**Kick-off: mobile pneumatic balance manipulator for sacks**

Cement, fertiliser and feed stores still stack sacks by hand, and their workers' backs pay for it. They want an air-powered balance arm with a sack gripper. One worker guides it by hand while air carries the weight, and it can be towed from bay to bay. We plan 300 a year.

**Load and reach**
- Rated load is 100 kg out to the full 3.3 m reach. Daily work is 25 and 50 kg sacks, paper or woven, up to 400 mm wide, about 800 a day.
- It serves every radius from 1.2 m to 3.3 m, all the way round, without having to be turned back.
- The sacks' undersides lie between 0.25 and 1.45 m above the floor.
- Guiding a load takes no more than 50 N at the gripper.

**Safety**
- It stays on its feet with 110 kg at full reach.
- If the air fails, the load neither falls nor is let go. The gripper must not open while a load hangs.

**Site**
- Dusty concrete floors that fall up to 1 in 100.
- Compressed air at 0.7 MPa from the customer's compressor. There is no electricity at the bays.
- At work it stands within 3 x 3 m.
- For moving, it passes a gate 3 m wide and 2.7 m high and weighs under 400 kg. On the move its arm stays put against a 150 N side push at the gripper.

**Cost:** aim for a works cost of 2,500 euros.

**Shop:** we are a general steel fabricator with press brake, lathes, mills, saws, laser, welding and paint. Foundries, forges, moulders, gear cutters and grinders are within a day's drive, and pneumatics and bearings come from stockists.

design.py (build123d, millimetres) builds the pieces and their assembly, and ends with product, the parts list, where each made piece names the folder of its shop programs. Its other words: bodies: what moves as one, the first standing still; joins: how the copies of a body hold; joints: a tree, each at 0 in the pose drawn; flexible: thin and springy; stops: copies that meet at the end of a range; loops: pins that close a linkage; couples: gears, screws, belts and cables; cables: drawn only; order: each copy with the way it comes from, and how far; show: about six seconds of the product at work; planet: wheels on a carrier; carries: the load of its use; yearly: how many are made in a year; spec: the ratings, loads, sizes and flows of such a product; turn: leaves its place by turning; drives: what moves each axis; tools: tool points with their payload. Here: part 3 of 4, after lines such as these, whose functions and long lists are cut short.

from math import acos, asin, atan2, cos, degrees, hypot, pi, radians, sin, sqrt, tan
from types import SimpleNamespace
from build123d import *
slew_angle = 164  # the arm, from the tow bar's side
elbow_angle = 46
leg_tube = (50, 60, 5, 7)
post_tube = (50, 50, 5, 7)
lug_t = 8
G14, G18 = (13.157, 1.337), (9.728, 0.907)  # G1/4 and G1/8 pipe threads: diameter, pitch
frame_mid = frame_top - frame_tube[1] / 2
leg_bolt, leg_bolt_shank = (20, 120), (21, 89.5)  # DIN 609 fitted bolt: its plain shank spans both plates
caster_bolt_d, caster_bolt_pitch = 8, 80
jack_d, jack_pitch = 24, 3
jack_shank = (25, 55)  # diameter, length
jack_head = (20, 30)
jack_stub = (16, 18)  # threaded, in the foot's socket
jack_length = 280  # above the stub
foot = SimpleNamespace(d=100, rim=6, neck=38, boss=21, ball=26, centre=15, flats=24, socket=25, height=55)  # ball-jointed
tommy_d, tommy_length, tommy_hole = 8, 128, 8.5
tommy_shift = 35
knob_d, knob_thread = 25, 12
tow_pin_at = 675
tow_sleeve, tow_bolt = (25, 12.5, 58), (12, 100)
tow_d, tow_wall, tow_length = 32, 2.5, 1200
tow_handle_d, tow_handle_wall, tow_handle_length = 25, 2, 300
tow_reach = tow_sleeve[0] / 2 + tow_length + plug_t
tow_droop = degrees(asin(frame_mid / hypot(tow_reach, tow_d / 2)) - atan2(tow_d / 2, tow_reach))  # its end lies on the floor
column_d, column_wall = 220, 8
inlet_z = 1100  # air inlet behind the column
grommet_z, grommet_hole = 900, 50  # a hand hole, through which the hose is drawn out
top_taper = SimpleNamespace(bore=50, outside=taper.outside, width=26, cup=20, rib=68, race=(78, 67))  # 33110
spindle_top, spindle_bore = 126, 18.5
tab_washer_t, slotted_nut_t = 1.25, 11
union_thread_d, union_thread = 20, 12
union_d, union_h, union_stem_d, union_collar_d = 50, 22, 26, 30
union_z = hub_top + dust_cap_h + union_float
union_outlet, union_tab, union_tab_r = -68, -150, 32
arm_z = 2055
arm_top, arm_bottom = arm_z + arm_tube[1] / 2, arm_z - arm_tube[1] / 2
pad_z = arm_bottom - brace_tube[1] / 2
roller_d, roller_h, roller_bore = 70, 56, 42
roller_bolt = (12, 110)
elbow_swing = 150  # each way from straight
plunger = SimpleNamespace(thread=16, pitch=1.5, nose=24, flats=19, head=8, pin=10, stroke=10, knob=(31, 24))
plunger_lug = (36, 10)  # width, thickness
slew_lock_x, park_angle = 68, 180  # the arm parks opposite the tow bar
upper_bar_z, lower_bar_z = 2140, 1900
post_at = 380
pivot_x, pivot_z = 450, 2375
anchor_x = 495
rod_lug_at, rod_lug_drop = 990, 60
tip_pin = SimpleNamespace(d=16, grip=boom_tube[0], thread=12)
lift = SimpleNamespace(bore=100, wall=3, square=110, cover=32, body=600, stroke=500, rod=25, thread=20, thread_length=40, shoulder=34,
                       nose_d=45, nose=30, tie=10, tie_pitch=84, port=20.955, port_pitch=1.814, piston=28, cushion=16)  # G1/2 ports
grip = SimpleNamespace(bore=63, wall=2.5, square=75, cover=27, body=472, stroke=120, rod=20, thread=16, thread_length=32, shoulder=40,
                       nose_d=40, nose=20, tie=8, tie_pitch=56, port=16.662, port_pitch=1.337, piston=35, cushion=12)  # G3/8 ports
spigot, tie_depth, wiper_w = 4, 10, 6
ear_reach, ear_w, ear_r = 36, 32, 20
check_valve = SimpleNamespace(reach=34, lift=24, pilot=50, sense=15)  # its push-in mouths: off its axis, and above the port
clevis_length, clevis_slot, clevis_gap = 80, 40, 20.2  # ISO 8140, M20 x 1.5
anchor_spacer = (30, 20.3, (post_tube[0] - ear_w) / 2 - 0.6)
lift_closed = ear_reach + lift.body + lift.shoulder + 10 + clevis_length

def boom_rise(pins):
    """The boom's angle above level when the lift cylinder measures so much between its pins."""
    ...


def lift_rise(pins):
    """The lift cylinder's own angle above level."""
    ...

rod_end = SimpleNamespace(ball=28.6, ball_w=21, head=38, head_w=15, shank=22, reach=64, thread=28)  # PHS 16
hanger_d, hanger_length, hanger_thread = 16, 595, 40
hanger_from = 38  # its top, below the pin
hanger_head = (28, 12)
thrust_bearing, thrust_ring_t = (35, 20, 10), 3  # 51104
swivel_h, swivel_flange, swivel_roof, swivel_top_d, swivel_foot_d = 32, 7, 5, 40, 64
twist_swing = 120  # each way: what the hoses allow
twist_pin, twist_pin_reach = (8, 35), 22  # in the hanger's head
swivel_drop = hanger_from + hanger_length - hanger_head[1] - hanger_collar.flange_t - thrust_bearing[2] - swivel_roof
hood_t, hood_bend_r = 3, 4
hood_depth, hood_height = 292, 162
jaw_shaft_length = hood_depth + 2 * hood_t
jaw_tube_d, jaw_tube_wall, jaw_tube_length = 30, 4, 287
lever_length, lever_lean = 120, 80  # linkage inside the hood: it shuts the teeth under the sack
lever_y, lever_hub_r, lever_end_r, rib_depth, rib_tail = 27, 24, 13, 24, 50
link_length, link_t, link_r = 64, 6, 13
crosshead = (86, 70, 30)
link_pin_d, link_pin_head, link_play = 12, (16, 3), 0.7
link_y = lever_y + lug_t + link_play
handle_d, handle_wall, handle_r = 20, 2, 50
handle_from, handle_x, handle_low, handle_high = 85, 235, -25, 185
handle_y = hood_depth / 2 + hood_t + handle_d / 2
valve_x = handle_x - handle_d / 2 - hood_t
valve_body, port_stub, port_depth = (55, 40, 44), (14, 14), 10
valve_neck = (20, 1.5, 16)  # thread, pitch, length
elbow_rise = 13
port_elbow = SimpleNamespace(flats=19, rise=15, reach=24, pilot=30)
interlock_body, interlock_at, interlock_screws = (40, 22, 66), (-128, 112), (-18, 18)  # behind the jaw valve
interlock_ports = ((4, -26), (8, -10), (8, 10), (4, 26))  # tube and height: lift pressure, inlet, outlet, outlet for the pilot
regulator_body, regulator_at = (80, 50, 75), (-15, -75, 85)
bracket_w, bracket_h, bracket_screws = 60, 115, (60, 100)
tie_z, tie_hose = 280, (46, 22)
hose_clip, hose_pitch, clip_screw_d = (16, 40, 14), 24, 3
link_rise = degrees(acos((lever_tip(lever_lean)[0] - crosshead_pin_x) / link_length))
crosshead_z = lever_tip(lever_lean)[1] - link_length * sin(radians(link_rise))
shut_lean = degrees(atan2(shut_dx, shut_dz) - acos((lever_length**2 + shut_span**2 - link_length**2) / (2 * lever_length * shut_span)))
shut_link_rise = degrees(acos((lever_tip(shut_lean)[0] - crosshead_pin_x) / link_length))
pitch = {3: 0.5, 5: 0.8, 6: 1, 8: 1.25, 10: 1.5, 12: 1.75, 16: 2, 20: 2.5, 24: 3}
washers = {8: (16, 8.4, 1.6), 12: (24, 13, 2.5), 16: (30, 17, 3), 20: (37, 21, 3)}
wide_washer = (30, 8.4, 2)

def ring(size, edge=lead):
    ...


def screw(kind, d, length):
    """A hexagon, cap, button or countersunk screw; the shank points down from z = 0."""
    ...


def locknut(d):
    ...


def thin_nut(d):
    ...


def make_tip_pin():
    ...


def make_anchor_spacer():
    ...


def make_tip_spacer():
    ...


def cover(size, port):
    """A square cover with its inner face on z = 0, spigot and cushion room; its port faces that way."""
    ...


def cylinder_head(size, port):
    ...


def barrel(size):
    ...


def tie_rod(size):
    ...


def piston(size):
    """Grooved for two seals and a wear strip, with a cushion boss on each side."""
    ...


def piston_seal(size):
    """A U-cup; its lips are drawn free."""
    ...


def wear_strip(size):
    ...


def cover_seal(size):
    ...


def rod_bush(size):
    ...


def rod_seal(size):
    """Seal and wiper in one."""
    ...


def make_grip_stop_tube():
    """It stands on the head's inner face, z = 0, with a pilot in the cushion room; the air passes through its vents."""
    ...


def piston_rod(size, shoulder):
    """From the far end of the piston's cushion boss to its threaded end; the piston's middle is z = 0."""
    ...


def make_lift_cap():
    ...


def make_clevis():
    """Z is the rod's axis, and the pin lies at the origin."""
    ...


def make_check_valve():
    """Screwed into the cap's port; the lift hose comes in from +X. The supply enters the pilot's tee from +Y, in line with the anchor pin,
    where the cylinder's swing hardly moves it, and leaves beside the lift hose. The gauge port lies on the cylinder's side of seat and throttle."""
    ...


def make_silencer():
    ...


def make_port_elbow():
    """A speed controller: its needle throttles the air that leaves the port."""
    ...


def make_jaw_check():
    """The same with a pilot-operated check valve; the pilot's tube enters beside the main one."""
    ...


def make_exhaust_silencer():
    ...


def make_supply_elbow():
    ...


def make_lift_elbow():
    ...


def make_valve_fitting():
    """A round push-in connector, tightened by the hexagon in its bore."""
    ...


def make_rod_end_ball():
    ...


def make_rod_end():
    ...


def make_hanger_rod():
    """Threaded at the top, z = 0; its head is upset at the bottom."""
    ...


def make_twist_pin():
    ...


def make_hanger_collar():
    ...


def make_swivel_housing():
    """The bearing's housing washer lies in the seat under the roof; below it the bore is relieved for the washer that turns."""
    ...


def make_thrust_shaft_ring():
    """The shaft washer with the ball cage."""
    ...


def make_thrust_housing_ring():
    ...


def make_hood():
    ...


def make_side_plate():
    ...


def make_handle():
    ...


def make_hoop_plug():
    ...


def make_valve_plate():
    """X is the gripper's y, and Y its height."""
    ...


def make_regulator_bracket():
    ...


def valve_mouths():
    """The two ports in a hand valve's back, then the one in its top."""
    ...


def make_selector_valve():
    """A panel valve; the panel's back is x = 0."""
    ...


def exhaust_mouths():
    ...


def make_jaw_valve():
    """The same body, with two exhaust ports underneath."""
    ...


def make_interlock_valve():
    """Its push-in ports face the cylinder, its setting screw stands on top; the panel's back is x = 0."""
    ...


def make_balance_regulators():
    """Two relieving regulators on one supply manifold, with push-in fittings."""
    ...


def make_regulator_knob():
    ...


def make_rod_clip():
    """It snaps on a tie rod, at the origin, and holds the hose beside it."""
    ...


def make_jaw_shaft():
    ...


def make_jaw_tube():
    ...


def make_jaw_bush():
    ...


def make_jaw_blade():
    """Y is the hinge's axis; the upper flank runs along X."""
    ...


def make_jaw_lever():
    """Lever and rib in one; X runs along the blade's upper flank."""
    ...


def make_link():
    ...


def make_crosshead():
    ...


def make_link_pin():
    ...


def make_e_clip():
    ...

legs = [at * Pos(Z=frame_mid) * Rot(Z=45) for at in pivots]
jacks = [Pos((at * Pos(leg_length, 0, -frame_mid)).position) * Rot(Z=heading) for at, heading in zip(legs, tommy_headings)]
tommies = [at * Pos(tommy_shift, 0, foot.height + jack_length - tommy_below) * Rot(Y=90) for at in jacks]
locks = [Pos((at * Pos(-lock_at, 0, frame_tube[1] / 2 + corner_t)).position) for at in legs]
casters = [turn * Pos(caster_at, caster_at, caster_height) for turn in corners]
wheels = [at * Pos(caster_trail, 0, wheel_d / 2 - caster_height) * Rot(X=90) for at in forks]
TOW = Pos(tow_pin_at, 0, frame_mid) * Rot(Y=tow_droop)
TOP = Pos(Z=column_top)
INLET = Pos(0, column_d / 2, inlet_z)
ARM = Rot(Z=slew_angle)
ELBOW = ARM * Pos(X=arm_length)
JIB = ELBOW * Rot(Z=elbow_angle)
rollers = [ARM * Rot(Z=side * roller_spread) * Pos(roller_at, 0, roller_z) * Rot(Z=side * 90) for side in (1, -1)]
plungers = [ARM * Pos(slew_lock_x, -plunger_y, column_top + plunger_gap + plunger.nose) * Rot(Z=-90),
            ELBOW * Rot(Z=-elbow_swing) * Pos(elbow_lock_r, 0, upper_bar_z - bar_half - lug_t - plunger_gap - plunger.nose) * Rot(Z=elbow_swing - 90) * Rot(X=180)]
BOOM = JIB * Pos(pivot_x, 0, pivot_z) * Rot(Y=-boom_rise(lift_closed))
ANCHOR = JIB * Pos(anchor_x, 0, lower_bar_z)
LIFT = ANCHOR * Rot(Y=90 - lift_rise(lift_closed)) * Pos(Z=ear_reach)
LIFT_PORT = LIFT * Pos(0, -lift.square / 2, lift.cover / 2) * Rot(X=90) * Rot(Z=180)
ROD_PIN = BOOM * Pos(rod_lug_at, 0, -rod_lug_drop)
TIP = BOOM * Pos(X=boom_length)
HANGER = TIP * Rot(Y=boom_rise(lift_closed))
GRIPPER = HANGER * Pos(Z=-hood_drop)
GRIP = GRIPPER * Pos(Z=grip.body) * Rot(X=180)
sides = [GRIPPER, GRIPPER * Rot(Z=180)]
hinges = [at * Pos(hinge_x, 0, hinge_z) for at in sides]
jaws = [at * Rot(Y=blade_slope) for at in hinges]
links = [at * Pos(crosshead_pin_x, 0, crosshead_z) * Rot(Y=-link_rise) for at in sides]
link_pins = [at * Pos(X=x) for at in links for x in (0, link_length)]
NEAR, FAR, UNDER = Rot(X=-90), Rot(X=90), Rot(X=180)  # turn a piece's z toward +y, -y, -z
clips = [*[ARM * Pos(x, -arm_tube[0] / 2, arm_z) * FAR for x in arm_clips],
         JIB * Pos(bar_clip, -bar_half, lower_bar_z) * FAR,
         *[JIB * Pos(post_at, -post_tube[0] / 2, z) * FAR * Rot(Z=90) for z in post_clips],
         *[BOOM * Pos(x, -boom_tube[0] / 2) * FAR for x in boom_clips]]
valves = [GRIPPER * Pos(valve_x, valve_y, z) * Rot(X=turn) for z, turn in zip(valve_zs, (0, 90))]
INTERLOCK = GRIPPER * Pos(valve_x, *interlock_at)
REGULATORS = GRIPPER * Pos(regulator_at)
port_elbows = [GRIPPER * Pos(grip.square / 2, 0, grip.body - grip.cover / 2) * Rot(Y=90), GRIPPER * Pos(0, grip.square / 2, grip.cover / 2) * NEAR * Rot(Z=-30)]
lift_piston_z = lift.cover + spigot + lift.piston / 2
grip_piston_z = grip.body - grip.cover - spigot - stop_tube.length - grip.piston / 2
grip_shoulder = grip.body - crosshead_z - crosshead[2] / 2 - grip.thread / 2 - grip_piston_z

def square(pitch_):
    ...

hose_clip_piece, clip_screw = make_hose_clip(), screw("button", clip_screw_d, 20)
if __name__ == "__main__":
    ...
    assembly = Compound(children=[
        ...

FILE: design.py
        *[ANCHOR * side * Pos(Z=post_tube[0] / 2 - anchor_spacer[2]) * make_anchor_spacer() for side in (NEAR, FAR)],  # Anchor spacer
        *[at * hose_clip_piece for at in clips],  # Hose clip
        *[at * Pos(Z=hose_clip[2]) * clip_screw for at in clips],  # Clip screw

        LIFT * Pos(Z=lift.cover) * make_lift_cap(),  # Lift cap-1
        LIFT * Pos(Z=lift.cover) * barrel(lift),  # Lift barrel-1
        LIFT * Pos(Z=lift.body - lift.cover) * UNDER * cylinder_head(lift, (0, 1, 0)),  # Lift head-1
        *[LIFT * at * Pos(Z=lift.body / 2) * tie_rod(lift) for at in square(lift.tie_pitch)],  # Lift tie rod
        *[LIFT * Pos(Z=z) * cover_seal(lift) for z in (lift.cover, lift.body - lift.cover - spigot / 2)],  # Lift cover seal
        LIFT * Pos(Z=lift.body - wiper_w) * rod_bush(lift),  # Lift rod bush-1
        LIFT * Pos(Z=lift.body + lift.nose - wiper_w) * rod_seal(lift),  # Lift wiper-1
        LIFT * Pos(Z=lift_piston_z) * piston(lift),  # Lift piston-1
        *[LIFT * Pos(Z=lift_piston_z) * end * Pos(Z=lift.piston / 2 - 8) * piston_seal(lift) for end in (Pos(), UNDER)],  # Lift piston seal
        LIFT * Pos(Z=lift_piston_z - 4) * wear_strip(lift),  # Lift wear strip-1
        LIFT * Pos(Z=lift_piston_z) * piston_rod(lift, lift.body + lift.shoulder - lift_piston_z),  # Lift rod-1
        LIFT * Pos(Z=lift.body + lift.shoulder) * thin_nut(lift.thread),  # Lift rod nut-1
        LIFT * Pos(Z=lift_closed - ear_reach) * make_clevis(),  # Clevis-1
        LIFT_PORT * make_check_valve(),  # Check valve-1
        LIFT * Pos(0, -lift.square / 2, lift.body - lift.cover / 2) * FAR * make_silencer(),  # Silencer-1

        TIP * NEAR * make_rod_end_ball(),  # Rod end ball-1
        *[TIP * side * Pos(Z=rod_end.ball_w / 2) * make_tip_spacer() for side in (NEAR, FAR)],  # Tip spacer
        TIP * NEAR * Pos(Z=tip_pin.grip / 2) * make_tip_pin(),  # Tip pin-1
        TIP * FAR * Pos(Z=tip_pin.grip / 2) * ring(washers[12], 0),  # Tip washer-1
        TIP * FAR * Pos(Z=tip_pin.grip / 2 + washers[12][2]) * locknut(12),  # Tip nut-1
        HANGER * make_rod_end(),  # Rod end-1
        HANGER * Pos(Z=-rod_end.reach) * UNDER * thin_nut(hanger_d),  # Hanger nut-1
        HANGER * Pos(Z=-hanger_from) * make_hanger_rod(),  # Hanger rod-1
        HANGER * Pos(twist_pin_reach, 0, hanger_head[1] / 2 - hanger_length - hanger_from) * Rot(Y=90) * make_twist_pin(),  # Twist pin-1
        HANGER * Pos(Z=-swivel_drop - swivel_roof - thrust_bearing[2]) * UNDER * make_hanger_collar(),  # Hanger collar-1
        HANGER * Pos(Z=-swivel_drop - swivel_roof - thrust_bearing[2]) * make_thrust_shaft_ring(),  # Thrust shaft ring-1
        HANGER * Pos(Z=-swivel_drop - swivel_roof - thrust_ring_t) * make_thrust_housing_ring(),  # Thrust housing ring-1
        GRIPPER * Pos(Z=grip.body) * make_swivel_housing(),  # Swivel housing-1
        *[GRIPPER * at * Pos(Z=grip.body + swivel_flange) * screw("button", 8, 20) for at in square(grip.tie_pitch)],  # Swivel screw

        GRIP * Pos(Z=grip.cover) * cover(grip, (1, 0, 0)),  # Grip cap-1
        GRIP * Pos(Z=grip.cover) * barrel(grip),  # Grip barrel-1
        GRIP * Pos(Z=grip.body - grip.cover) * UNDER * cylinder_head(grip, (0, 1, 0)),  # Grip head-1
        *[GRIP * at * Pos(Z=grip.body / 2) * tie_rod(grip) for at in square(grip.tie_pitch)],  # Grip tie rod
        *[GRIP * Pos(Z=z) * cover_seal(grip) for z in (grip.cover, grip.body - grip.cover - spigot / 2)],  # Grip cover seal
        GRIP * Pos(Z=grip.body - grip.cover - spigot) * UNDER * make_grip_stop_tube(),  # Grip stop tube-1
        GRIP * Pos(Z=grip.body - wiper_w) * rod_bush(grip),  # Grip rod bush-1
        GRIP * Pos(Z=grip.body + grip.nose - wiper_w) * rod_seal(grip),  # Grip wiper-1
        GRIP * Pos(Z=grip_piston_z) * piston(grip),  # Grip piston-1
        *[GRIP * Pos(Z=grip_piston_z) * end * Pos(Z=grip.piston / 2 - 8) * piston_seal(grip) for end in (Pos(), UNDER)],  # Grip piston seal
        GRIP * Pos(Z=grip_piston_z - 4) * wear_strip(grip),  # Grip wear strip-1
        GRIP * Pos(Z=grip_piston_z) * piston_rod(grip, grip_shoulder),  # Grip rod-1
        GRIPPER * Pos(Z=crosshead_z + crosshead[2] / 2) * thin_nut(grip.thread),  # Grip rod nut-1
        port_elbows[0] * make_port_elbow(),  # Port elbow-1
        port_elbows[1] * make_jaw_check(),  # Jaw check-1
        GRIPPER * Pos(grip.tie_pitch / 2, grip.tie_pitch / 2, tie_z) * make_rod_clip(),  # Rod clip-1

        GRIPPER * make_hood(),  # Hood-1
        *[at * Pos(Y=-hood_depth / 2) * FAR * make_side_plate() for at in sides],  # Side plate
        *[GRIPPER * at * Pos(Z=-hood_t) * UNDER * screw("hexagon", 8, 16) for at in square(grip.tie_pitch)],  # Hood bolt
        GRIPPER * make_handle(),  # Handle-1
        *[GRIPPER * Pos(handle_from, side * handle_y, handle_low) * Rot(Y=-90) * make_hoop_plug() for side in (1, -1)],  # Hoop plug
        GRIPPER * Location(Plane.YZ.offset(valve_x)) * make_valve_plate(),  # Valve plate-1
        GRIPPER * Pos(regulator_at[0], regulator_at[1] - regulator_body[1] / 2) * FAR * make_regulator_bracket(),  # Regulator bracket-1
        valves[0] * make_jaw_valve(),  # Jaw valve-1
        valves[1] * make_selector_valve(),  # Selector valve-1
        *[valves[0] * mouth * make_exhaust_silencer() for mouth in exhaust_mouths()],  # Exhaust silencer
        INTERLOCK * make_interlock_valve(),  # Interlock valve-1
        *[INTERLOCK * Pos(hood_t, 0, z) * Rot(Y=90) * screw("cap", 5, 12) for z in interlock_screws],  # Interlock screw
        *[at * mouth * make_valve_fitting() for at in valves for mouth in valve_mouths()[:2]],  # Valve fitting
        valves[0] * valve_mouths()[2] * make_supply_elbow(),  # Supply elbow-1
        valves[1] * valve_mouths()[2] * make_lift_elbow(),  # Lift elbow-1
        *[at * Pos(X=hood_t) * Rot(Y=90) * thin_nut(valve_neck[0]) for at in valves],  # Panel nut
        REGULATORS * make_balance_regulators(),  # Balance regulators-1
        *[REGULATORS * at * make_regulator_knob() for at in (Pos(X=-regulator_body[0] / 2) * Rot(Y=-90), Pos(-5, 0, regulator_body[2] / 2))],  # Regulator knob
        *[GRIPPER * Pos(regulator_at[0], regulator_at[1] - regulator_body[1] / 2 - hood_t, z) * FAR * screw("cap", 5, 12) for z in bracket_screws],  # Regulator screw
        *[at * NEAR * make_jaw_shaft() for at in hinges],  # Jaw shaft
        *[at * end * Pos(Z=jaw_shaft_length / 2) * ring(wide_washer, 0) for at in hinges for end in (NEAR, FAR)],  # Shaft washer
        *[at * end * Pos(Z=jaw_shaft_length / 2 + wide_washer[2]) * screw("button", 8, 16) for at in hinges for end in (NEAR, FAR)],  # Shaft screw
        *[at * NEAR * make_jaw_tube() for at in jaws],  # Jaw tube
        *[at * end * Pos(Z=jaw_tube_length / 2) * make_jaw_bush() for at in jaws for end in (NEAR, FAR)],  # Jaw bush
        *[at * Pos(Y=y) * FAR * make_jaw_lever() for at in jaws for y in (lever_y + lug_t, -lever_y)],  # Jaw lever
        *[at * make_jaw_blade() for at in jaws],  # Jaw blade
        GRIPPER * Pos(Z=crosshead_z) * make_crosshead(),  # Crosshead-1
        *[at * end * Pos(Z=link_y) * make_link() for at in links for end in (NEAR, FAR)],  # Link
        *[at * NEAR * Pos(Z=link_y + link_t) * make_link_pin() for at in link_pins],  # Link pin
        *[at * FAR * Pos(Z=link_y + link_t + link_play + 0.02) * make_e_clip() for at in link_pins],  # E-clip
    ])


# ================================================================ product
S235, S355, C45, SHAFTING = "mild steel S235", "structural steel S355", "steel C45", "hardened shaft steel"
CRMO, BRONZE, NYLON = "alloy steel 42CrMo4", "phosphor bronze", "PA6"
RED, BLACK, ZINC = "#b5121b paint", "black paint", "zinc steel"
PALE, DARK, BLUE = "#e4e1d6 paint", "#141414 paint", "#1f3fb4 plastic"
LIFT_UNIT = "air cylinder 100 bore x 500 stroke, tie-rod type with swivel ear, 1 MPa"
GRIP_UNIT = "air cylinder 63 bore x 375 gross stroke, tie-rod type, with 255 mm stop tube on the rod, 1 MPa"
FOOT_UNIT = "ball-jointed levelling foot 100 mm with M16 socket, 20 kN"
PLUNGER_UNIT = "indexing plunger with rest position, M16 x 1.5, hardened 10 mm pin, 10 mm stroke"
CASTER_UNIT = "swivel caster with 150 mm nylon wheel, 300 kg"
UNION_UNIT = "rotary air union M20 x 1.5 with torque fork, 10 mm push-in, 1 MPa"
REGULATOR_UNIT = "twin precision relieving air regulator on manifold, 10 mm inlet, three 8 mm outlets, knobs stopped and sealed at 0.58 MPa"
FOUR, TWO = range(1, 5), (1, 2)
supply_mpa, most_mpa, lift_mpa, piston_speed = 0.7, 0.8, 0.58, 100
payload_kg, boom_moment = 100, 1750  # N m, with gripper and boom, when the boom is level


def made(material, finish, *names, **more):
    return {name: {"folder": name.lower().replace(" ", "_"), "material": material, "finish": finish, **more} for name in names}


def bought(name, material=None, finish=None, grams=None, *threads):
    words = {"bought": name, "material": material, "finish": finish, "grams": grams, "threads": list(threads)}
    return {word: value for word, value in words.items() if value}


def thread(male, d, pitch_, start, end):
    start, end = [(0, 0, at) if isinstance(at, (int, float)) else at for at in (start, end)]
    return {"male": male, "d": d, "pitch": pitch_, "from": list(start), "to": list(end)}


def shank_bolt(d, length, grade):
    """ISO 4014: plain where something turns on it."""
    return bought(f"hexagon bolt ISO 4014 M{d} x {length}, class {grade}", CRMO, ZINC, None, thread(True, d, pitch[d], 2 * d + 6 - length, -length))


def cover_threads(size, port):
    mouth = Vector(port) * size.square / 2 - (0, 0, size.cover / 2)
    return [thread(False, size.port, size.port_pitch, mouth, mouth - Vector(port) * 13),
            *[thread(False, size.tie, pitch[size.tie], at.position - (0, 0, size.cover), at.position) for at in square(size.tie_pitch)]]


def tie_threads(size):
    end = size.body / 2 - size.cover + tie_depth
    return [thread(True, size.tie, pitch[size.tie], side * end, side * (end - 2 * tie_depth)) for side in (1, -1)]


def piston_thread(size, male):
    end = size.piston / 2 + size.cushion
    return thread(male, size.rod, 1.5, -end, end)


def copies(name, *numbers):
    """copies("Pin", 3) gives Pin-1 to Pin-3, and copies("Pin", 2, 4) Pin-2 to Pin-4."""
    return [f"{name}-{k}" for k in range(numbers[0] if len(numbers) > 1 else 1, numbers[-1] + 1)]


def one(*names):
    return [f"{name}-1" for name in names]


def point(frame, x=0, y=0, z=0):
    return [round(v, 4) for v in (frame * Pos(x, y, z)).position]


def way(frame, x=0, y=0, z=0):
    return [round(v, 7) for v in ((frame * Pos(x, y, z)).position - frame.position).normalized()]


def put(names, frame=Pos(), direction=(0, 0, 1), travel=60, **more):
    return {"put": [names] if isinstance(names, str) else names, "from": way(frame, *direction), "travel": travel, **more}


def group(name, first, *steps):
    return {"group": name, "steps": [{"put": [first] if isinstance(first, str) else first}, *steps]}


def hinge(name, base, moves, frame, axis, span=None, **more):
    return {"name": name, "type": "hinge", "on": base, "moves": moves, "at": point(frame), "axis": way(frame, *axis), **({"range": span} if span else {}), **more}


def slide(name, base, moves, frame, span, **more):
    return {**hinge(name, base, moves, frame, (0, 0, 1), span, **more), "type": "slide"}


def hose(d, finish, *stations):
    """Each station: body, frame, place and heading in that frame."""
    return {"d": d, "finish": finish, "through": [[body, point(frame, *at), way(frame, *heading)] for body, frame, at, heading in stations]}


def in_clip(body, number, side, heading=1):
    return body, clips[number], (0, side * hose_pitch / 2, hose_clip[2] / 2), (heading, 0, 0)


def over_clip(body, number, ahead=0):
    return body, clips[number], (-ahead, hose_pitch / 2, hose_clip[2] + 2.5), (1, 0, 0)


PX, MX, PY, MY, PZ, MZ = (1, 0, 0), (-1, 0, 0), (0, 1, 0), (0, -1, 0), (0, 0, 1), (0, 0, -1)
level_length = hypot(pivot_x + rod_lug_at - anchor_x, pivot_z - rod_lug_drop - lower_bar_z)
boom_swing = boom_rise(lift_closed + lift.stroke) - boom_rise(lift_closed)
lift_swing = lift_rise(lift_closed + lift.stroke) - lift_rise(lift_closed)
boom_lever = 1 / radians(boom_rise(level_length + 0.5) - boom_rise(level_length - 0.5))  # of the lift cylinder, with the boom level
jack_lift = frame_mid - leg_tube[1] / 2 - foot.height - jack_shank[1] - 2 * jack_pitch  # until the thread runs out
leg_fold, leg_fold_at_tow_bar = 136, 83  # until a leg lies along the frame, or its jack nears the tow bar; there it rests at 60, clear of the worker's heels
tow_swing = tow_droop + degrees(acos((column_d / 2 - tow_pin_at) / hypot(tow_reach, tow_d / 2)) - atan2(tow_d / 2, tow_reach))  # until it leans on the column
tommy_free = tommy_length / 2 - knob_thread + 1 - jack_head[0] / 2
lift_area, grip_area = pi / 4 * lift.bore**2, pi / 4 * (grip.bore**2 - grip.rod**2)
boom_torque = int(lift_mpa * lift_area * boom_lever / 1000)
valve_ports = -valve_body[0] - port_stub[1]
interlock_mouths = [(-interlock_body[0] - port_depth, 0, z) for _, z in interlock_ports]
elbow_mouth = (port_elbow.reach, 0, port_elbow.rise)
valve_elbow = (-valve_body[0], 0, valve_body[2] / 2 + elbow_rise)
valve_threads = [thread(True, *valve_neck[:2], (0, 0, 0), (valve_neck[2], 0, 0)), *[thread(False, *G14, point(at), point(at, z=-port_depth)) for at in valve_mouths()]]
manifold_ports = regulator_body[0] / 2 + port_stub[1]

lift_case = [*one("Lift cap", "Lift barrel", "Lift head", "Lift rod bush", "Lift wiper"), *copies("Lift tie rod", 4), *copies("Lift cover seal", 2)]
lift_output = [*one("Lift rod", "Lift piston", "Lift wear strip"), *copies("Lift piston seal", 2)]
grip_case = [*one("Grip cap", "Grip barrel", "Grip head", "Grip rod bush", "Grip wiper", "Grip stop tube"), *copies("Grip tie rod", 4), *copies("Grip cover seal", 2)]
grip_output = [*one("Grip rod", "Grip piston", "Grip wear strip"), *copies("Grip piston seal", 2)]

product = {
    "name": "Mobile pneumatic balance manipulator with sack gripper",
    "yearly": 300,
    "pieces": {
        **made(S235, RED, "Frame rail", "Inner rail", "Cross member", "Middle member", "Seat bar", "Seat lug", "Corner plate", "Caster seat", "Tow ear",
               "Foot flange", "Column pipe", "Gusset", "Stop block", "Stop dog", "Dust cap", "Upright", "Brace", "Elbow pad", "Roller plate",
               "Post cap", "Upper bar", "Lower bar", "Jib eye", "Top eye", "Jib diagonal", "Pivot lug", "Anchor lug", "Upper collar", "Lower collar", "Keeper",
               "Boom tube", "Boom eye", "Boom fork", "Rod lug", "Lug pad", "Hood", "Side plate", "Handle", "Valve plate", "Regulator bracket", "Jaw tube", "Jaw lever"),
        **made(S355, RED, "Column cap", "Spindle", "Slew hub", "Arm tube", "Elbow housing", "Jib post", "Jaw blade"),
        **made(S235, RED, "Plunger lug", threads=[thread(False, plunger.thread, plunger.pitch, 0, plunger_lug[1])]),
        **made(S235, BLACK, "Tow sleeve", "Tow tube", "Tow handle"),
        **made(S235, BLACK, "Jack nut", threads=[thread(False, jack_d, jack_pitch, -leg_tube[1] / 2, leg_tube[1] / 2)]),
        **made(S355, ZINC, "Jack screw", threads=[thread(True, jack_d, jack_pitch, jack_shank[1] + 2 * jack_pitch, jack_length - jack_head[1]),
                                                  thread(True, jack_stub[0], pitch[jack_stub[0]], -jack_stub[1], -1.5 * pitch[jack_stub[0]])]),
        **made(S235, ZINC, "Cup ring", "Hanger collar", "Roller spacer", "Elbow spacer", "Anchor spacer", "Tip spacer", "Link"),
        **made(S235, ZINC, "Crosshead", threads=[thread(False, grip.thread, 1.5, -crosshead[2] / 2, crosshead[2] / 2)]),
        **made(C45, ZINC, "Roller eccentric", "Boom pin", "Anchor pin", "Rod pin", "Tip pin", "Link pin", "Hanger rod"),
        **made(S355, BLACK, "Outrigger tube", "Outrigger heel", "Swivel housing"),
        **made(CRMO, ZINC, "Tommy bar"),
        **made(SHAFTING, "steel", "Elbow pin", "Jaw shaft"),
        **made(BRONZE, "bronze", "Boom bush", "Thrust washer"),
        **made(NYLON, "#e3cfa6 plastic", "Roller"),
        "Caster plate": bought(CASTER_UNIT, "steel", ZINC, 750),
        "Caster fork": bought(CASTER_UNIT, "steel", "#8f8450 paint", 800),
        "Caster wheel": bought(CASTER_UNIT, "PA6", "#dcd3ae plastic", 700),
        "Caster washer": bought("ISO7089 M8"), "Caster bolt": bought("ISO4017 M8x16"),
        "Ball knob": bought("ball knob DIN 319 E, 25 mm, with M8 metal insert", "bakelite", "black plastic", 10, thread(False, tommy_d, pitch[tommy_d], 0, knob_thread)),
        "Outrigger washer": bought("ISO7089 M20"), "Outrigger nut": bought("ISO7040 M20"),
        "Outrigger bolt": bought("hexagon fitted bolt DIN 609 M20 x 120, class 10.9", CRMO, ZINC, None, thread(True, leg_bolt[0], pitch[leg_bolt[0]], -leg_bolt_shank[1], -leg_bolt[1])),
        "Jack pad": bought(FOOT_UNIT, "steel", ZINC, 600),
        "Jack ball": bought(FOOT_UNIT, "steel", ZINC, 140, thread(False, jack_stub[0], pitch[jack_stub[0]], foot.height - 3.5, foot.height - jack_stub[1] - 3)),
        "Friction washer": bought("hard rubber washer 40 x 21 x 6, 90 Shore A", "rubber NBR", "black rubber", 4),
        "Lock pin": bought("ring-pull detent pin 12 x 90", "steel", "blackened steel", 120),
        **{name: {**bought(f"ribbed tube plug {d}", "LDPE", "black plastic", 3), "flexible": True} for name, d in (("Tow plug", tow_d), ("Handle plug", tow_handle_d), ("Hoop plug", handle_d))},
        "Tow bolt": shank_bolt(*tow_bolt, 8.8), "Tow washer": bought("ISO7089 M12"), "Tow nut": bought("ISO7040 M12"),
        "Flange washer": bought("ISO7089 M16"), "Flange bolt": bought("ISO4017 M16x40", finish="blackened steel"),
        "Filter regulator": bought("back-flow air filter-regulator G1/4 with gauge, bracket and 10 mm push-in elbow, 1 MPa", "aluminium", "light grey paint", 450,
                                   thread(False, *G14, (-25, 45, 0), (-13, 45, 0))),
        "Shut-off valve": bought("lockable venting ball valve G1/4 with quick-coupler plug, 1 MPa", "brass", "nickel", 160, thread(True, *G14, 0, -10)),
        "Inlet screw": bought("ISO4017 M6x12"),
        "Grommet": bought("blanking grommet 50 mm, pierced 12 mm", "rubber NBR", "black rubber", 14),
        "Slew cone": bought("tapered roller bearing 32912", "steel", "steel", 190), "Slew cup": bought("tapered roller bearing 32912", "steel", "steel", 95),

        "Top cone": bought("tapered roller bearing 33110", "steel", "steel", 380), "Top cup": bought("tapered roller bearing 33110", "steel", "steel", 210),
        "Circlip": {**bought("internal circlip DIN 472, 85 x 3", "spring steel", "blackened steel", 25), "flexible": True},
        "Slew seal": bought("radial shaft seal 70 x 85 x 8", "rubber NBR", "black rubber", 25),
        "Tab washer": bought("tab washer MB10", "steel", "steel", 16),
        "Slotted nut": bought("slotted locknut KM10, M50 x 1.5", "steel", "steel", 140, thread(False, top_taper.bore, 1.5, 0, slotted_nut_t)),
        "Union stem": bought(UNION_UNIT, "steel", "blackened steel", 200, thread(True, union_thread_d, 1.5, 0, -union_thread)),
        "Union body": bought(UNION_UNIT, "aluminium", "#3a322e paint", 90), "Union seal": bought(UNION_UNIT, "rubber NBR", "black rubber", 1),
        "Cap screw": bought("ISO10642 M5x30"), "Union screw": bought("ISO4762 M5x6"),
        "Grease nipple": bought("grease nipple DIN 71412 A M6", "steel", ZINC, 3, thread(True, 6, 1, 0, -5.5)),
        "Roller inner ring": bought("BEARING 6204"), "Roller outer ring": bought("BEARING 6204"),
        "Roller shim": bought("support washer DIN 988, 20 x 28 x 2", "steel", "steel", 5),
        "Roller washer": bought("ISO7089 M12"), "Roller bolt": shank_bolt(*roller_bolt, 8.8), "Roller nut": bought("ISO7040 M12"),
        "Needle bearing": bought("full complement drawn cup needle bearing HN3520", "steel", "steel", 52), "Elbow seal": bought("sealing ring G 35 x 42 x 4", "rubber NBR", "black rubber", 3),
        "Plunger body": bought(PLUNGER_UNIT, "steel", "blackened steel", 40, thread(True, plunger.thread, plunger.pitch, 0, -plunger.nose)),
        "Plunger pin": bought(PLUNGER_UNIT, "steel", "blackened steel", 40),
        "Cross pin": bought("spring pin ISO 8752, 8 x 45", "spring steel", "blackened steel", 11),
        "Elbow washer": bought("ISO7089 M16", finish="blackened steel"), "Elbow screw": bought("ISO4762 M16x35", finish="blackened steel"), "Keeper screw": bought("ISO7380 M8x20"),
        "Rod bush": bought("plain bush PAP 2015, 20 x 23", "bronze", "bronze", 11),
        "Pin washer": bought("ISO7089 M16"), "Pin nut": bought("ISO7040 M16"), "Tip washer": bought("ISO7089 M12"), "Tip nut": bought("ISO7040 M12"),
        "Hose clip": bought("twin hose clip for 10 mm tube", "PP", "black plastic", 6), "Clip screw": bought("ISO7380 M3x20"),
        "Lift cap": bought(LIFT_UNIT, "aluminium", DARK, 1150, *cover_threads(lift, MY)),
        "Lift barrel": bought(LIFT_UNIT, "aluminium", PALE, 1400),
        "Lift head": bought(LIFT_UNIT, "aluminium", DARK, 1050, *cover_threads(lift, PY)),
        "Lift tie rod": bought(LIFT_UNIT, "steel", ZINC, 340, *tie_threads(lift)), "Lift cover seal": bought(LIFT_UNIT, "rubber NBR", "black rubber", 1),
        "Lift rod bush": bought(LIFT_UNIT, "bronze", "bronze", 65), "Lift wiper": bought(LIFT_UNIT, "rubber NBR", "black rubber", 2),
        "Lift piston": bought(LIFT_UNIT, "aluminium", "aluminium", 500, piston_thread(lift, False)), "Lift piston seal": bought(LIFT_UNIT, "rubber NBR", "black rubber", 8),
        "Lift wear strip": bought(LIFT_UNIT, "PTFE", "dark grey plastic", 5),
        "Lift rod": bought(LIFT_UNIT, "steel", "chrome", 2450, piston_thread(lift, True),
                           thread(True, lift.thread, 1.5, lift.body + lift.shoulder - lift_piston_z, lift.body + lift.shoulder + lift.thread_length - lift_piston_z)),
        "Lift rod nut": bought("ISO4035 M20x1.5"),
        "Clevis": bought("rod clevis ISO 8140, M20 x 1.5", "steel", ZINC, 550, thread(False, lift.thread, 1.5, -clevis_length, -clevis_slot)),
        "Check valve": bought("pilot-operated check valve G1/2, set to shut below 0.6 MPa pilot, with two-way throttle, 10 mm push-in inlet, pilot tee and 4 mm gauge port on the cylinder side, 1 MPa", "brass", "nickel", 260, thread(True, lift.port, lift.port_pitch, 0, -12)),
        "Silencer": bought("exhaust throttle with sintered silencer G1/2", "bronze", "bronze", 45, thread(True, lift.port, lift.port_pitch, 0, -10)),
        "Rod end ball": bought("ball rod end PHS 16", "steel", "chrome", 50),
        "Rod end": bought("ball rod end PHS 16", "steel", ZINC, 160, thread(False, hanger_d, pitch[hanger_d], -rod_end.reach, rod_end.thread - rod_end.reach)),
        "Hanger nut": bought("ISO4035 M16"), "Twist pin": bought("hardened dowel pin ISO 8734, 8 m6 x 35", "steel", "steel", 14),
        "Thrust shaft ring": bought("thrust ball bearing 51104", "steel", "steel", 24), "Thrust housing ring": bought("thrust ball bearing 51104", "steel", "steel", 13),
        "Swivel screw": bought("ISO7380 M8x20", finish="blackened steel"),
        "Grip cap": bought(GRIP_UNIT, "aluminium", DARK, 380, *cover_threads(grip, PX)),
        "Grip barrel": bought(GRIP_UNIT, "aluminium", PALE, 580),
        "Grip head": bought(GRIP_UNIT, "aluminium", "aluminium", 400, *cover_threads(grip, PY)),
        "Grip tie rod": bought(GRIP_UNIT, "steel", ZINC, 170, *tie_threads(grip)), "Grip cover seal": bought(GRIP_UNIT, "rubber NBR", "black rubber", 1),
        "Grip stop tube": bought(GRIP_UNIT, "aluminium", "aluminium", 225),
        "Grip rod bush": bought(GRIP_UNIT, "bronze", "bronze", 35), "Grip wiper": bought(GRIP_UNIT, "rubber NBR", "black rubber", 2),
        "Grip piston": bought(GRIP_UNIT, "aluminium", "aluminium", 240, piston_thread(grip, False)), "Grip piston seal": bought(GRIP_UNIT, "rubber NBR", "black rubber", 5),
        "Grip wear strip": bought(GRIP_UNIT, "PTFE", "dark grey plastic", 3),
        "Grip rod": bought(GRIP_UNIT, "steel", "chrome", 1240, piston_thread(grip, True), thread(True, grip.thread, 1.5, grip_shoulder, grip_shoulder + grip.thread_length)),
        "Grip rod nut": bought("ISO4035 M16x1.5"),
        "Port elbow": bought("push-in speed controller G3/8 for 8 mm tube, meter-out", "PBT", "black plastic", 55, thread(True, grip.port, grip.port_pitch, 0, 2 - port_depth)),
        "Jaw check": bought("push-in speed controller with pilot check valve G3/8 for 8 mm tube, 4 mm pilot", "PBT", "black plastic", 110, thread(True, grip.port, grip.port_pitch, 0, 2 - port_depth)),
        "Exhaust silencer": bought("flat sintered silencer G1/8", "bronze", "bronze", 6, thread(True, *G18, 0, -6)),
        "Interlock valve": bought("3/2 pressure sequence valve, normally open, set to shut at 0.14 MPa pilot, push-in ports, 1 MPa", "aluminium", DARK, 170,
                                  *[thread(False, 5, pitch[5], (0, 0, z), (-port_depth, 0, z)) for z in interlock_screws]),
        "Interlock screw": bought("ISO4762 M5x12"),
        "Supply elbow": bought("push-in elbow G1/4 for 8 mm tube", "PBT", "black plastic", 22, thread(True, *G14, 0, 2 - port_depth)),
        "Lift elbow": bought("push-in elbow G1/4 for 10 mm tube", "PBT", "black plastic", 26, thread(True, *G14, 0, 2 - port_depth)),
        "Valve fitting": bought("round push-in connector G1/4 for 8 mm tube", "brass", "nickel", 14, thread(True, *G14, 0, 2 - port_depth)),
        "Rod clip": bought("tie-rod clip for 8 mm tube", "PA6", "black plastic", 3),
        "Hood bolt": bought("ISO4017 M8x16"),
        "Jaw valve": bought("5/2 detented hand lever air valve G1/4 with non-return inlet, 1 MPa", "aluminium", DARK, 200, *valve_threads,
                            *[thread(False, *G18, point(at), point(at, z=2 - port_depth)) for at in exhaust_mouths()]),
        "Selector valve": bought("3/3 hand lever air selector valve G1/4, closed centre, springs back from raise, detented at lower, 1 MPa", "aluminium", DARK, 180, *valve_threads),
        "Panel nut": bought("ISO4035 M20x1.5", finish="blackened steel"),
        "Balance regulators": bought(REGULATOR_UNIT, "aluminium", "light grey paint", 520,
                                     *[thread(False, 5, pitch[5], (0, -regulator_body[1] / 2, z - regulator_at[2]), (0, 10 - regulator_body[1] / 2, z - regulator_at[2])) for z in bracket_screws]),
        "Regulator knob": bought(REGULATOR_UNIT, "acetal (POM)", "black plastic", 15),
        "Regulator screw": bought("ISO4762 M5x12"),
        "Shaft washer": bought("wide washer 8.4 x 30 x 2", "steel", RED, 10), "Shaft screw": bought("ISO7380 M8x16", finish=RED),
        "Jaw bush": bought("flanged plain bush PAF 20165, 20 x 23", "bronze", "bronze", 17),
        "E-clip": bought("DIN6799 9"),
    },
    "bodies": {
        "base": copies("Frame rail", 4),
        "arm": [*one("Slew hub", "Arm tube", "Upright", "Brace", "Elbow pad", "Elbow housing", "Dust cap", "Union body", "Union screw", "Slew seal", "Stop block"),
                *one("Slew cup", "Top cup"), *copies("Cup ring", 2), *copies("Plunger lug", 2), *copies("Plunger body", 2), *copies("Circlip", 2), *copies("Union seal", 2), *copies("Cap screw", 3), *one("Grease nipple", "Elbow spacer"),
                *copies("Roller plate", 2), *copies("Roller inner ring", 4), *copies("Roller spacer", 2),
                *copies("Roller shim", 2), *copies("Roller eccentric", 2), *copies("Roller washer", 4), *copies("Roller bolt", 2), *copies("Roller nut", 2),
                *copies("Needle bearing", 2), *copies("Elbow seal", 2), *copies("Hose clip", 3), *copies("Clip screw", 3)],
        "jib": [*one("Jib post", "Stop dog", "Upper bar", "Lower bar", "Jib diagonal", "Thrust washer", "Upper collar", "Lower collar", "Elbow pin", "Keeper", "Elbow washer", "Elbow screw",
                     "Keeper screw", "Cross pin", "Jib eye", "Top eye", "Boom pin", "Anchor pin"), *copies("Post cap", 2), *copies("Pivot lug", 2), *copies("Anchor lug", 2),
                *copies("Anchor spacer", 2), *copies("Pin washer", 2), *copies("Pin nut", 2), *copies("Hose clip", 4, 6), *copies("Clip screw", 4, 6)],
        "boom": [*one("Boom tube", "Boom eye", "Boom fork", "Rod lug", "Lug pad", "Rod bush", "Rod end ball", "Tip pin", "Tip washer", "Tip nut"), *copies("Boom bush", 2), *copies("Tip spacer", 2),
                 *copies("Hose clip", 7, 9), *copies("Clip screw", 7, 9)],
        "lift cylinder": [*lift_case, *one("Check valve", "Silencer")],
        "lift rod": [*lift_output, *one("Lift rod nut", "Clevis", "Rod pin"), "Pin washer-3", "Pin nut-3"],
        "hanger": one("Hanger rod", "Rod end", "Hanger nut", "Hanger collar", "Thrust shaft ring", "Twist pin"),
        "gripper": [*one("Hood", "Handle", "Valve plate", "Regulator bracket", "Swivel housing", "Thrust housing ring", "Rod clip", "Jaw valve", "Selector valve", "Balance regulators"),
                    *grip_case, *copies("Side plate", 2), *copies("Swivel screw", 4), *copies("Hood bolt", 4), *one("Port elbow", "Jaw check"), *copies("Panel nut", 2),
                    "Interlock valve-1", *copies("Interlock screw", 2), *copies("Exhaust silencer", 2),
                    *copies("Valve fitting", 4), *one("Supply elbow", "Lift elbow"), *copies("Hoop plug", 2), *copies("Regulator knob", 2), *copies("Regulator screw", 2),
                    *copies("Jaw shaft", 2), *copies("Shaft washer", 4), *copies("Shaft screw", 4)],
        "crosshead": [*one("Crosshead", "Grip rod nut"), *grip_output],
        **{f"jaw {k}": [f"Jaw tube-{k}", f"Jaw blade-{k}", *copies("Jaw lever", 2 * k - 1, 2 * k), *copies("Jaw bush", 2 * k - 1, 2 * k)] for k in TWO},
        **{f"link {k}": [name for piece in ("Link", "Link pin", "E-clip") for name in copies(piece, 2 * k - 1, 2 * k)] for k in TWO},
        **{f"roller {k}": [f"Roller-{k}", *copies("Roller outer ring", 2 * k - 1, 2 * k)] for k in TWO},
        **{f"outrigger {k}": [f"Outrigger tube-{k}", f"Outrigger heel-{k}", f"Jack nut-{k}"] for k in FOUR},
        **{f"jack {k}": [f"Jack screw-{k}", f"Jack ball-{k}"] for k in FOUR},
        **{f"pad {k}": [f"Jack pad-{k}"] for k in FOUR},
        "slew lock": ["Plunger pin-1"], "elbow lock": ["Plunger pin-2"],
        **{f"tommy bar {k}": [f"Tommy bar-{k}", *copies("Ball knob", 2 * k - 1, 2 * k)] for k in FOUR},
        **{f"lock pin {k}": [f"Lock pin-{k}"] for k in FOUR},
        **{f"caster {k}": [f"Caster fork-{k}"] for k in FOUR},
        **{f"wheel {k}": [f"Caster wheel-{k}"] for k in FOUR},
        "tow bar": [*one("Tow tube", "Tow sleeve", "Tow handle", "Tow plug"), *copies("Handle plug", 2)],
    },
    "joins": [
        # MAG fillet and butt welds. Bearings in the nylon rollers are also trapped between the roller's shoulders and their clamped inner rings.
        *[[a, b, "weld"] for a, b in [
            *[(f"Frame rail-{k}", f"Frame rail-{k % 4 + 1}") for k in FOUR],
            *[(f"Inner rail-{k}", f"Frame rail-{rail}") for k in TWO for rail in (1, 3)],
            *[(f"Cross member-{k}", other) for k in FOUR for other in (("Inner rail-1", "Frame rail-4") if k < 3 else ("Inner rail-2", "Frame rail-2"))],
            *[(f"{piece}-{k}", f"Inner rail-{rail}") for piece in ("Middle member", "Seat bar") for k in TWO for rail in TWO],
            *[(f"Seat lug-{k}", f"Inner rail-{k}") for k in TWO],
            *[(f"{piece}-{k}", f"Frame rail-{rail}") for piece in ("Corner plate", "Caster seat") for k in FOUR for rail in (k, (k + 2) % 4 + 1)],
            *[(f"Tow ear-{k}", "Frame rail-4") for k in TWO],
            *[(f"{piece}-{k}", f"Outrigger tube-{k}") for piece in ("Outrigger heel", "Jack nut") for k in FOUR],
            one("Tow sleeve", "Tow tube"), one("Tow handle", "Tow tube"),
            one("Column pipe", "Foot flange"), one("Column cap", "Column pipe"), one("Spindle", "Column cap"),
            *[(f"Gusset-{k}", other) for k in FOUR for other in one("Column pipe", "Foot flange")],
            *[(other, "Arm tube-1") for other in (*one("Slew hub", "Upright", "Elbow pad", "Elbow housing", "Stop block"), *copies("Plunger lug", 2))], one("Stop dog", "Upper bar"),
            one("Brace", "Upright"), one("Brace", "Elbow pad"), one("Elbow pad", "Elbow housing"), *[(f"Roller plate-{k}", "Upright-1") for k in TWO],
            *[(other, "Jib post-1") for other in (*one("Upper bar", "Lower bar", "Jib diagonal"), *copies("Post cap", 2), *copies("Pivot lug", 2), *copies("Anchor lug", 2))],
            one("Top eye", "Upper bar"), one("Jib eye", "Lower bar"), one("Lower collar", "Jib eye"), one("Jib diagonal", "Top eye"), one("Jib diagonal", "Upper bar"),
            *[(other, "Boom tube-1") for other in one("Boom eye", "Boom fork", "Lug pad")], one("Rod lug", "Lug pad"),
            *[(f"Side plate-{k}", other) for k in TWO for other in one("Hood", "Handle")], one("Valve plate", "Handle"), one("Regulator bracket", "Hood"),
            *[(f"Jaw lever-{k}", f"{piece}-{(k + 1) // 2}") for k in FOUR for piece in ("Jaw tube", "Jaw blade")], *[(f"Jaw blade-{k}", f"Jaw tube-{k}") for k in TWO]]],
        *[[a, b, "press"] for a, b in [
            *[(name, "Slew hub-1") for name in one("Slew cup", "Top cup", "Slew seal")], one("Cross pin", "Top eye"), one("Twist pin", "Hanger rod"),
            *[(f"Roller outer ring-{k}", f"Roller-{(k + 1) // 2}") for k in FOUR], *[(f"Jaw bush-{k}", f"Jaw tube-{(k + 1) // 2}") for k in FOUR],
            *[(f"{piece}-{k}", "Elbow housing-1") for piece in ("Needle bearing", "Elbow seal") for k in TWO], one("Rod bush", "Rod lug"), *[(f"Boom bush-{k}", "Boom eye-1") for k in TWO],
            one("Tow plug", "Tow tube"), *[(f"Handle plug-{k}", "Tow handle-1") for k in TWO], *[(f"Hoop plug-{k}", "Handle-1") for k in TWO],
            one("Grommet", "Column pipe"), one("Thrust shaft ring", "Hanger collar"),
            one("Grip stop tube", "Grip head"), one("Grip wiper", "Grip head"), one("Grip rod bush", "Grip head"), one("Lift wiper", "Lift head"), one("Lift rod bush", "Lift head")]],
        *[[name, "Slew hub-1", "snap"] for name in copies("Circlip", 2)], ["Rod clip-1", "Grip tie rod-2", "snap"],
    ],
    "joints": [
        hinge("slew", "base", "arm", TOP, PZ),
        hinge("elbow", "arm", "jib", JIB * Pos(Z=arm_z), PZ, [-elbow_swing - elbow_angle, elbow_swing - elbow_angle],
              after={"boom": 30}),  # the worker lifts the gripper over the base as he folds the jib; no part makes him
        slide("slew lock", "arm", "slew lock", plungers[0] * UNDER, [0, plunger.stroke], after={"slew": park_angle - slew_angle}),
        slide("elbow lock", "arm", "elbow lock", plungers[1] * UNDER, [0, plunger.stroke], after={"boom": 30, "elbow": -elbow_swing - elbow_angle}),
        hinge("boom", "jib", "boom", BOOM, MY, [0, boom_swing]),
        hinge("cylinder swing", "jib", "lift cylinder", ANCHOR, MY, [0, lift_swing]),
        slide("lift", "lift cylinder", "lift rod", LIFT, [0, lift.stroke]),
        {**hinge("hanger", "boom", "hanger", TIP, PY, {"tilt": [-6, 6], "lean": [-6, 6], "turn": [-10, boom_swing + 10]}, slack=True), "type": "ball"},
        hinge("twist", "hanger", "gripper", GRIPPER * Pos(Z=grip.body), PZ, [-twist_swing, twist_swing]),
        slide("grip", "gripper", "crosshead", GRIPPER, [0, grip.stroke]),
        *[hinge(f"jaw {k}", "gripper", f"jaw {k}", hinges[k - 1], PY, [0, lever_lean - shut_lean]) for k in TWO],
        *[hinge(f"link {k}", "crosshead", f"link {k}", links[k - 1], PY, [0, link_rise - shut_link_rise]) for k in TWO],
        *[hinge(f"roller {k}", "arm", f"roller {k}", rollers[k - 1], PZ) for k in TWO],
        *[slide(f"lock pin {k}", "base", f"lock pin {k}", locks[k - 1], [0, 100], loose=True) for k in FOUR],  # a sprung ball in its tip keeps it in
        *[hinge(f"outrigger {k}", "base", f"outrigger {k}", legs[k - 1], PZ, span, after={f"lock pin {k}": 100, f"jack {k}": 3600}, holds_by=[f"Friction washer-{k}", f"Outrigger heel-{k}"])
          for k, span in zip(FOUR, ([-leg_fold_at_tow_bar, leg_fold], [-leg_fold, leg_fold], [-leg_fold, leg_fold], [-leg_fold, leg_fold_at_tow_bar]))],
        # Each jack also screws 54 mm further down, which lifts the casters and levels the base
        *[{**hinge(f"jack {k}", f"outrigger {k}", f"jack {k}", jacks[k - 1], PZ, [0, jack_lift / jack_pitch * 360]), "type": "screw", "pitch": jack_pitch} for k in FOUR],
        *[hinge(f"pad {k}", f"jack {k}", f"pad {k}", jacks[k - 1] * Pos(Z=foot.centre), PZ) for k in FOUR],  # on its ball it also tilts to suit the floor
        *[slide(f"tommy bar {k}", f"jack {k}", f"tommy bar {k}", tommies[k - 1], [-tommy_free - tommy_shift, tommy_free - tommy_shift]) for k in FOUR],
        *[hinge(f"caster {k}", "base", f"caster {k}", casters[k - 1], PZ) for k in FOUR],
        *[hinge(f"wheel {k}", f"caster {k}", f"wheel {k}", wheels[k - 1], PZ) for k in FOUR],
        hinge("tow bar", "base", "tow bar", TOW, MY, [0, tow_swing], holds_by="hand"),
    ],
    "couples": [{"follows": f"roller {k}", "drive": "slew", "ratio": column_d / roller_d, "between": [f"Roller-{k}", "Column pipe-1"], "friction": True, "planet": True} for k in TWO],
    "loops": [{"between": ["lift rod", "boom"], "at": point(ROD_PIN), "axis": way(ROD_PIN, *PY)},
              *[{"between": [f"link {k}", f"jaw {k}"], "at": point(link_pins[2 * k - 1]), "axis": way(GRIPPER, *PY)} for k in TWO]],
    "stops": [*[{"joint": "elbow", "at": end - elbow_angle, "between": one("Stop dog", "Stop block")} for end in (-elbow_swing, elbow_swing)],
              {"joint": "lift", "at": 0, "between": one("Lift piston", "Lift cap")}, {"joint": "lift", "at": lift.stroke, "between": one("Lift piston", "Lift head")},
              *[{"joint": "twist", "at": end, "between": one("Twist pin", "Swivel housing")} for end in (-twist_swing, twist_swing)],
              {"joint": "grip", "at": 0, "between": one("Grip piston", "Grip stop tube")}, {"joint": "grip", "at": grip.stroke, "between": one("Grip piston", "Grip cap")}],
    # The boom's ratings are those with the boom level; the cylinder's lever is a quarter shorter at the top, where the load's is a sixth shorter
    # Neither drive has a friction brake: check valves trap the air when the supply fails
    "drives": [{"joint": "boom", "by": one("Lift barrel", "Lift rod"), "rated": boom_torque, "peak": boom_torque,
                "speed": round(degrees(piston_speed / boom_lever)), "brake": True},
               {"joint": "grip", "by": one("Grip barrel", "Grip rod"), "rated": int(supply_mpa * grip_area), "peak": int(most_mpa * grip_area), "speed": piston_speed, "brake": True}],
    # About a line through two jacks the base holds 1.5 times the tipping moment of 100 kg at full reach, where the capped lift pressure hoists 124 kg at most.
    # It works levelled on its jacks. Before they are wound up for towing, the jib is folded and both plungers are let in: with the arm out it would tip on its casters.
    "tools": [{"on": "Tip pin-1", "at": point(TIP), "payload_kg": payload_kg}],
    # The circuit is all air, 0.7 MPa from a separate compressor, 350 Nl/min at most; there are no electrics. Hoses are polyurethane.
    #   supply, 10 mm:  plug > shut-off valve > filter-regulator > column > rotary union > arm > pilot tee of the check valve > boom > regulator manifold
    #   balance, 8 mm:  load regulator (0.58 MPa at most) > selector valve at "raise"; regulator for the empty gripper (0.11 MPa) > selector valve at "lower";
    #                   between the two the valve traps the air, and the load floats where it was left
    #   lift, 10 mm:    selector valve > boom > check valve > cap side of the lift cylinder; its rod side vents through the silencer
    #   jaws, 8 mm:     manifold > non-return inlet of the jaw valve > jaw check > rod side (shut), or > interlock valve > cap side (open) of the gripper cylinder
    #   release, 4 mm:  cap side of the lift cylinder > 0.8 mm orifice in the check valve's gauge port > boom > pilot of the interlock valve, whose outlet pilots
    #                   the jaw check. Above 0.14 MPa in the cylinder, that is until the load is set down, the opening line is cut off and the jaw check traps
    #                   the grip, wherever the two levers stand. The tube is tied to the lift hose at each clip and down the hanger; the ties aren't drawn
    #   speed:          the check valve throttles the lift air both ways, and a speed controller each jaw port, to 100 mm/s at the pistons.
    #                   No throttle holds the air that is already in the lift cylinder: if a 50 kg sack bursts at mid-height, the gripper springs up about 0.4 m
    #   stop:           the shut-off valve vents the supply; below 0.6 MPa, still more than the 0.55 that 100 kg asks, the check valve locks the boom,
    #                   and the non-return inlet keeps the jaws shut
    "cables": [
        hose(10, "black plastic", ("base", INLET, (45, 45, -30), MZ), ("base", INLET, (40, 48, -100), (-0.2, 0, -1)), ("base", INLET, (8, 45, grommet_z - inlet_z + 30), (-0.4, -0.4, -1)), ("base", INLET, (0, 3, grommet_z - inlet_z), MY),
             ("base", INLET, (0, -30, grommet_z - inlet_z), MY), ("base", Pos(), (0, 0, grommet_z + 80), PZ), ("base", TOP, (0, 0, -60), PZ), ("base", TOP, (0, 0, spindle_top - 2 * union_thread), PZ)),
        hose(10, "black plastic", ("arm", ARM * TOP * Rot(Z=union_outlet), (union_d / 2 + 18, 0, union_z + union_h / 2), PX),
             ("arm", ARM, (70, -105, arm_top - 5), (1, 0, -0.8)), in_clip("arm", 0, 1), in_clip("arm", 1, 1), in_clip("arm", 2, 1),
             ("arm", ELBOW, (-150, -80, arm_z + 8), (1, -0.55, 0)), ("arm", ELBOW, (-20, -150, arm_z), (1, -0.6, -0.2)), ("arm", ELBOW, (80, -200, pad_z), (0.5, 0, -1)), ("jib", JIB, (70, -90, lower_bar_z), (1, 1, 0)), in_clip("jib", 3, -1),
             ("jib", JIB, (post_at, -80, lower_bar_z - 40), (1, -0.4, 0)), ("lift cylinder", LIFT_PORT, (0, check_valve.reach, check_valve.pilot), MY)),
        hose(10, "black plastic", ("lift cylinder", LIFT_PORT, (check_valve.reach, 0, check_valve.pilot), PX), in_clip("jib", 4, -1), in_clip("jib", 5, -1),
             ("jib", JIB, (pivot_x - 10, -115, pivot_z - 10), PX), in_clip("boom", 6, -1), in_clip("boom", 7, -1), in_clip("boom", 8, -1),
             ("hanger", HANGER, (8, -60, -90), MZ), ("hanger", HANGER, (10, -75, -swivel_drop), MZ), ("gripper", REGULATORS, (25, 0, regulator_body[2] / 2 + port_stub[1]), MZ)),
        hose(10, "black plastic", ("lift cylinder", LIFT_PORT, (check_valve.reach, 0, check_valve.lift), PX), in_clip("jib", 4, 1), in_clip("jib", 5, 1),
             ("jib", JIB, (pivot_x - 15, -128, pivot_z), PX), in_clip("boom", 6, 1), in_clip("boom", 7, 1), in_clip("boom", 8, 1),
             ("hanger", HANGER, (11, -73, -90), MZ), ("hanger", HANGER, (12, -88, -swivel_drop), MZ), ("gripper", GRIPPER, (20, -113, 180), MZ), ("gripper", valves[1], valve_elbow, PX)),
        hose(8, "black plastic", ("gripper", REGULATORS, (manifold_ports, 0, 25), PX), ("gripper", valves[0], valve_elbow, PX)),
        hose(8, "black plastic", ("gripper", REGULATORS, (manifold_ports, 0, -25), PX), ("gripper", valves[1], (valve_ports, -valve_body[1] / 4, 0), PX)),
        hose(8, "#e0702c plastic", ("gripper", REGULATORS, (-30, regulator_body[1] / 2 + port_stub[1], 0), PY), ("gripper", GRIPPER, (-46, 8, 90), PY), ("gripper", GRIPPER, (0, 52, 95), PX),
             ("gripper", GRIPPER, (85, -20, 75), (0.6, -1, -0.2)), ("gripper", valves[1], (valve_ports, valve_body[1] / 4, 0), PX)),
        hose(8, BLUE, ("gripper", valves[0], (valve_ports, -valve_body[1] / 4, 0), MX), ("gripper", GRIPPER, (133, -109, 110), (0, -1, -0.4)),
             ("gripper", GRIPPER, (153, -128, 102), PX), ("gripper", INTERLOCK, interlock_mouths[1], PX)),
        hose(8, BLUE, ("gripper", port_elbows[0], elbow_mouth, PX), ("gripper", GRIPPER, (*tie_hose, tie_z), MZ), ("gripper", GRIPPER, (62, -25, 190), (0.4, -0.8, -0.8)),
             ("gripper", GRIPPER, (110, -112, 148), (1, -0.8, -0.6)), ("gripper", INTERLOCK, interlock_mouths[2], PX)),
        hose(8, BLUE, ("gripper", port_elbows[1], elbow_mouth, PX), ("gripper", GRIPPER, (92, -5, 85), (0.4, -1, 0.5)), ("gripper", valves[0], (valve_ports, valve_body[1] / 4, 0), PX)),
        hose(4, "black plastic", ("lift cylinder", LIFT_PORT, (check_valve.reach, check_valve.sense, check_valve.sense), PX), over_clip("jib", 4, ahead=20), over_clip("jib", 5),
             ("jib", JIB, (pivot_x - 18, -137, pivot_z + 3), PX), over_clip("boom", 6), over_clip("boom", 7), over_clip("boom", 8),
             ("hanger", HANGER, (12, -81, -90), MZ), ("hanger", HANGER, (13, -96, -swivel_drop), MZ), ("gripper", GRIPPER, (21, -121, 180), MZ), ("gripper", INTERLOCK, interlock_mouths[0], PX)),
        hose(4, "black plastic", ("gripper", port_elbows[1], (port_elbow.reach, 0, port_elbow.pilot), PX), ("gripper", GRIPPER, (108, 5, 95), (0.3, -0.7, 1)),
             ("gripper", GRIPPER, (125, -85, 172), (0.1, -1, 0)), ("gripper", GRIPPER, (142, -124, 150), (0.7, -0.5, -0.7)), ("gripper", INTERLOCK, interlock_mouths[3], PX)),
    ],
    # Screws in tapped holes go in with medium thread locker, pipe threads with sealant. The hoses are laid last, but for the one in the column:
    # it is pushed into the union on the bench and goes down the spindle ahead of it; its free end turns with the stem, and is then drawn out of the hand hole.
    "order": [
        # base frame, welded in a jig
        {"put": ["Frame rail-1"]}, *[put(f"Frame rail-{k}") for k in (2, 3, 4)], put(copies("Inner rail", 2), travel=80),
        put([*copies("Cross member", 4), *copies("Middle member", 2)], travel=80), put([*copies("Seat bar", 2), *copies("Seat lug", 2)]),
        put(copies("Corner plate", 4)), put(copies("Caster seat", 4), direction=MZ), put(copies("Tow ear", 2), direction=PX),
        *[step for k in FOUR for step in (
            put([f"Caster plate-{k}", f"Caster fork-{k}", f"Caster wheel-{k}"], direction=MZ),
            *[step for n, hole in enumerate(square(caster_bolt_pitch), 4 * k - 3) for step in (
                group(f"caster bolt {n}", f"Caster bolt-{n}", put(f"Caster washer-{n}")),
                {"put": [f"@caster bolt {n}"], "path": [[0, 0, -14.5], [120 * v for v in way(casters[k - 1], *hole.position)]]})])],
        # outriggers and tow bar
        *[step for k in FOUR for step in (
            group(f"jack {k}", [f"Jack pad-{k}", f"Jack ball-{k}"], put(f"Jack screw-{k}")),
            group(f"outrigger {k}", f"Outrigger tube-{k}", put(f"Outrigger heel-{k}", legs[k - 1], MX), put(f"Jack nut-{k}", legs[k - 1], PX),
                  put(f"Friction washer-{k}"), put(f"@jack {k}", direction=MZ, travel=150),
                  put(f"Tommy bar-{k}", jacks[k - 1], PX, 60), put(f"Ball knob-{2 * k - 1}", jacks[k - 1], PX, 20), put(f"Ball knob-{2 * k}", jacks[k - 1], MX, 20)),
            put(f"@outrigger {k}", legs[k - 1], PX, 130), put(f"Outrigger bolt-{k}", travel=130),
            put(f"Outrigger washer-{k}", direction=MZ, travel=35), put(f"Outrigger nut-{k}", direction=MZ, travel=35), put(f"Lock pin-{k}", travel=110))],
        group("tow bar", "Tow tube-1", put("Tow sleeve-1", TOW, MX), put("Tow handle-1", TOW, PY, 180), put("Tow plug-1", TOW, PX, 20),
              put("Handle plug-1", TOW, PY, 20), put("Handle plug-2", TOW, MY, 20)),
        put("@tow bar", direction=PX), put("Tow bolt-1", TOW, MY, 110), put("Tow washer-1", TOW, PY), put("Tow nut-1", TOW, PY),
        # column
        group("cap", "Column cap-1", put("Spindle-1", direction=MZ, travel=160)),
        group("column", "Foot flange-1", put("Column pipe-1"), put(copies("Gusset", 4)), put("@cap")),
        put("@column"), put(copies("Flange washer", 4)), put(copies("Flange bolt", 4)),
        put("Filter regulator-1", direction=PY), put(copies("Inlet screw", 2), direction=PY), put("Shut-off valve-1", direction=MX),
        # arm
        *[group(f"roller {k}", f"Roller-{k}", put([f"Roller outer ring-{2 * k}", f"Roller inner ring-{2 * k}"], direction=MZ), put(f"Roller spacer-{k}"),
                put([f"Roller outer ring-{2 * k - 1}", f"Roller inner ring-{2 * k - 1}"]), put(f"Roller eccentric-{k}", travel=70), put(f"Roller shim-{k}", direction=MZ)) for k in TWO],
        # the straight beam is welded first and bored at both ends; upright and brace follow, well away from the bores
        group("arm", "Arm tube-1", put("Slew hub-1", ARM, MX), put("Elbow housing-1", ARM, PX), put("Elbow pad-1", ARM, MZ), put("Stop block-1"), put(copies("Plunger lug", 2), ARM, MY),
              put("Upright-1", ARM, MZ), put("Brace-1", ARM, PY), put(copies("Roller plate", 2), ARM, MX),
              put(["Plunger body-1", "Plunger pin-1"]), put(["Plunger body-2", "Plunger pin-2"], direction=MZ), put("Needle bearing-2", direction=MZ), put("Elbow spacer-1", travel=140), put("Needle bearing-1"),
              put("Elbow seal-1"), put("Elbow seal-2", direction=MZ),
              put("Circlip-1", direction=MZ), put("Circlip-2"), put("Cup ring-1", direction=MZ), put("Cup ring-2"), put("Slew cup-1", direction=MZ), put("Top cup-1"),
              put("Slew cone-1", direction=MZ), put("Slew seal-1", direction=MZ), put("Grease nipple-1", ARM, MY),
              put(["@roller 1", "@roller 2"], ARM, MX), put(copies("Roller washer", 2)), put(copies("Roller bolt", 2), travel=120),
              put(copies("Roller washer", 3, 4), direction=MZ), put(copies("Roller nut", 2), direction=MZ)),
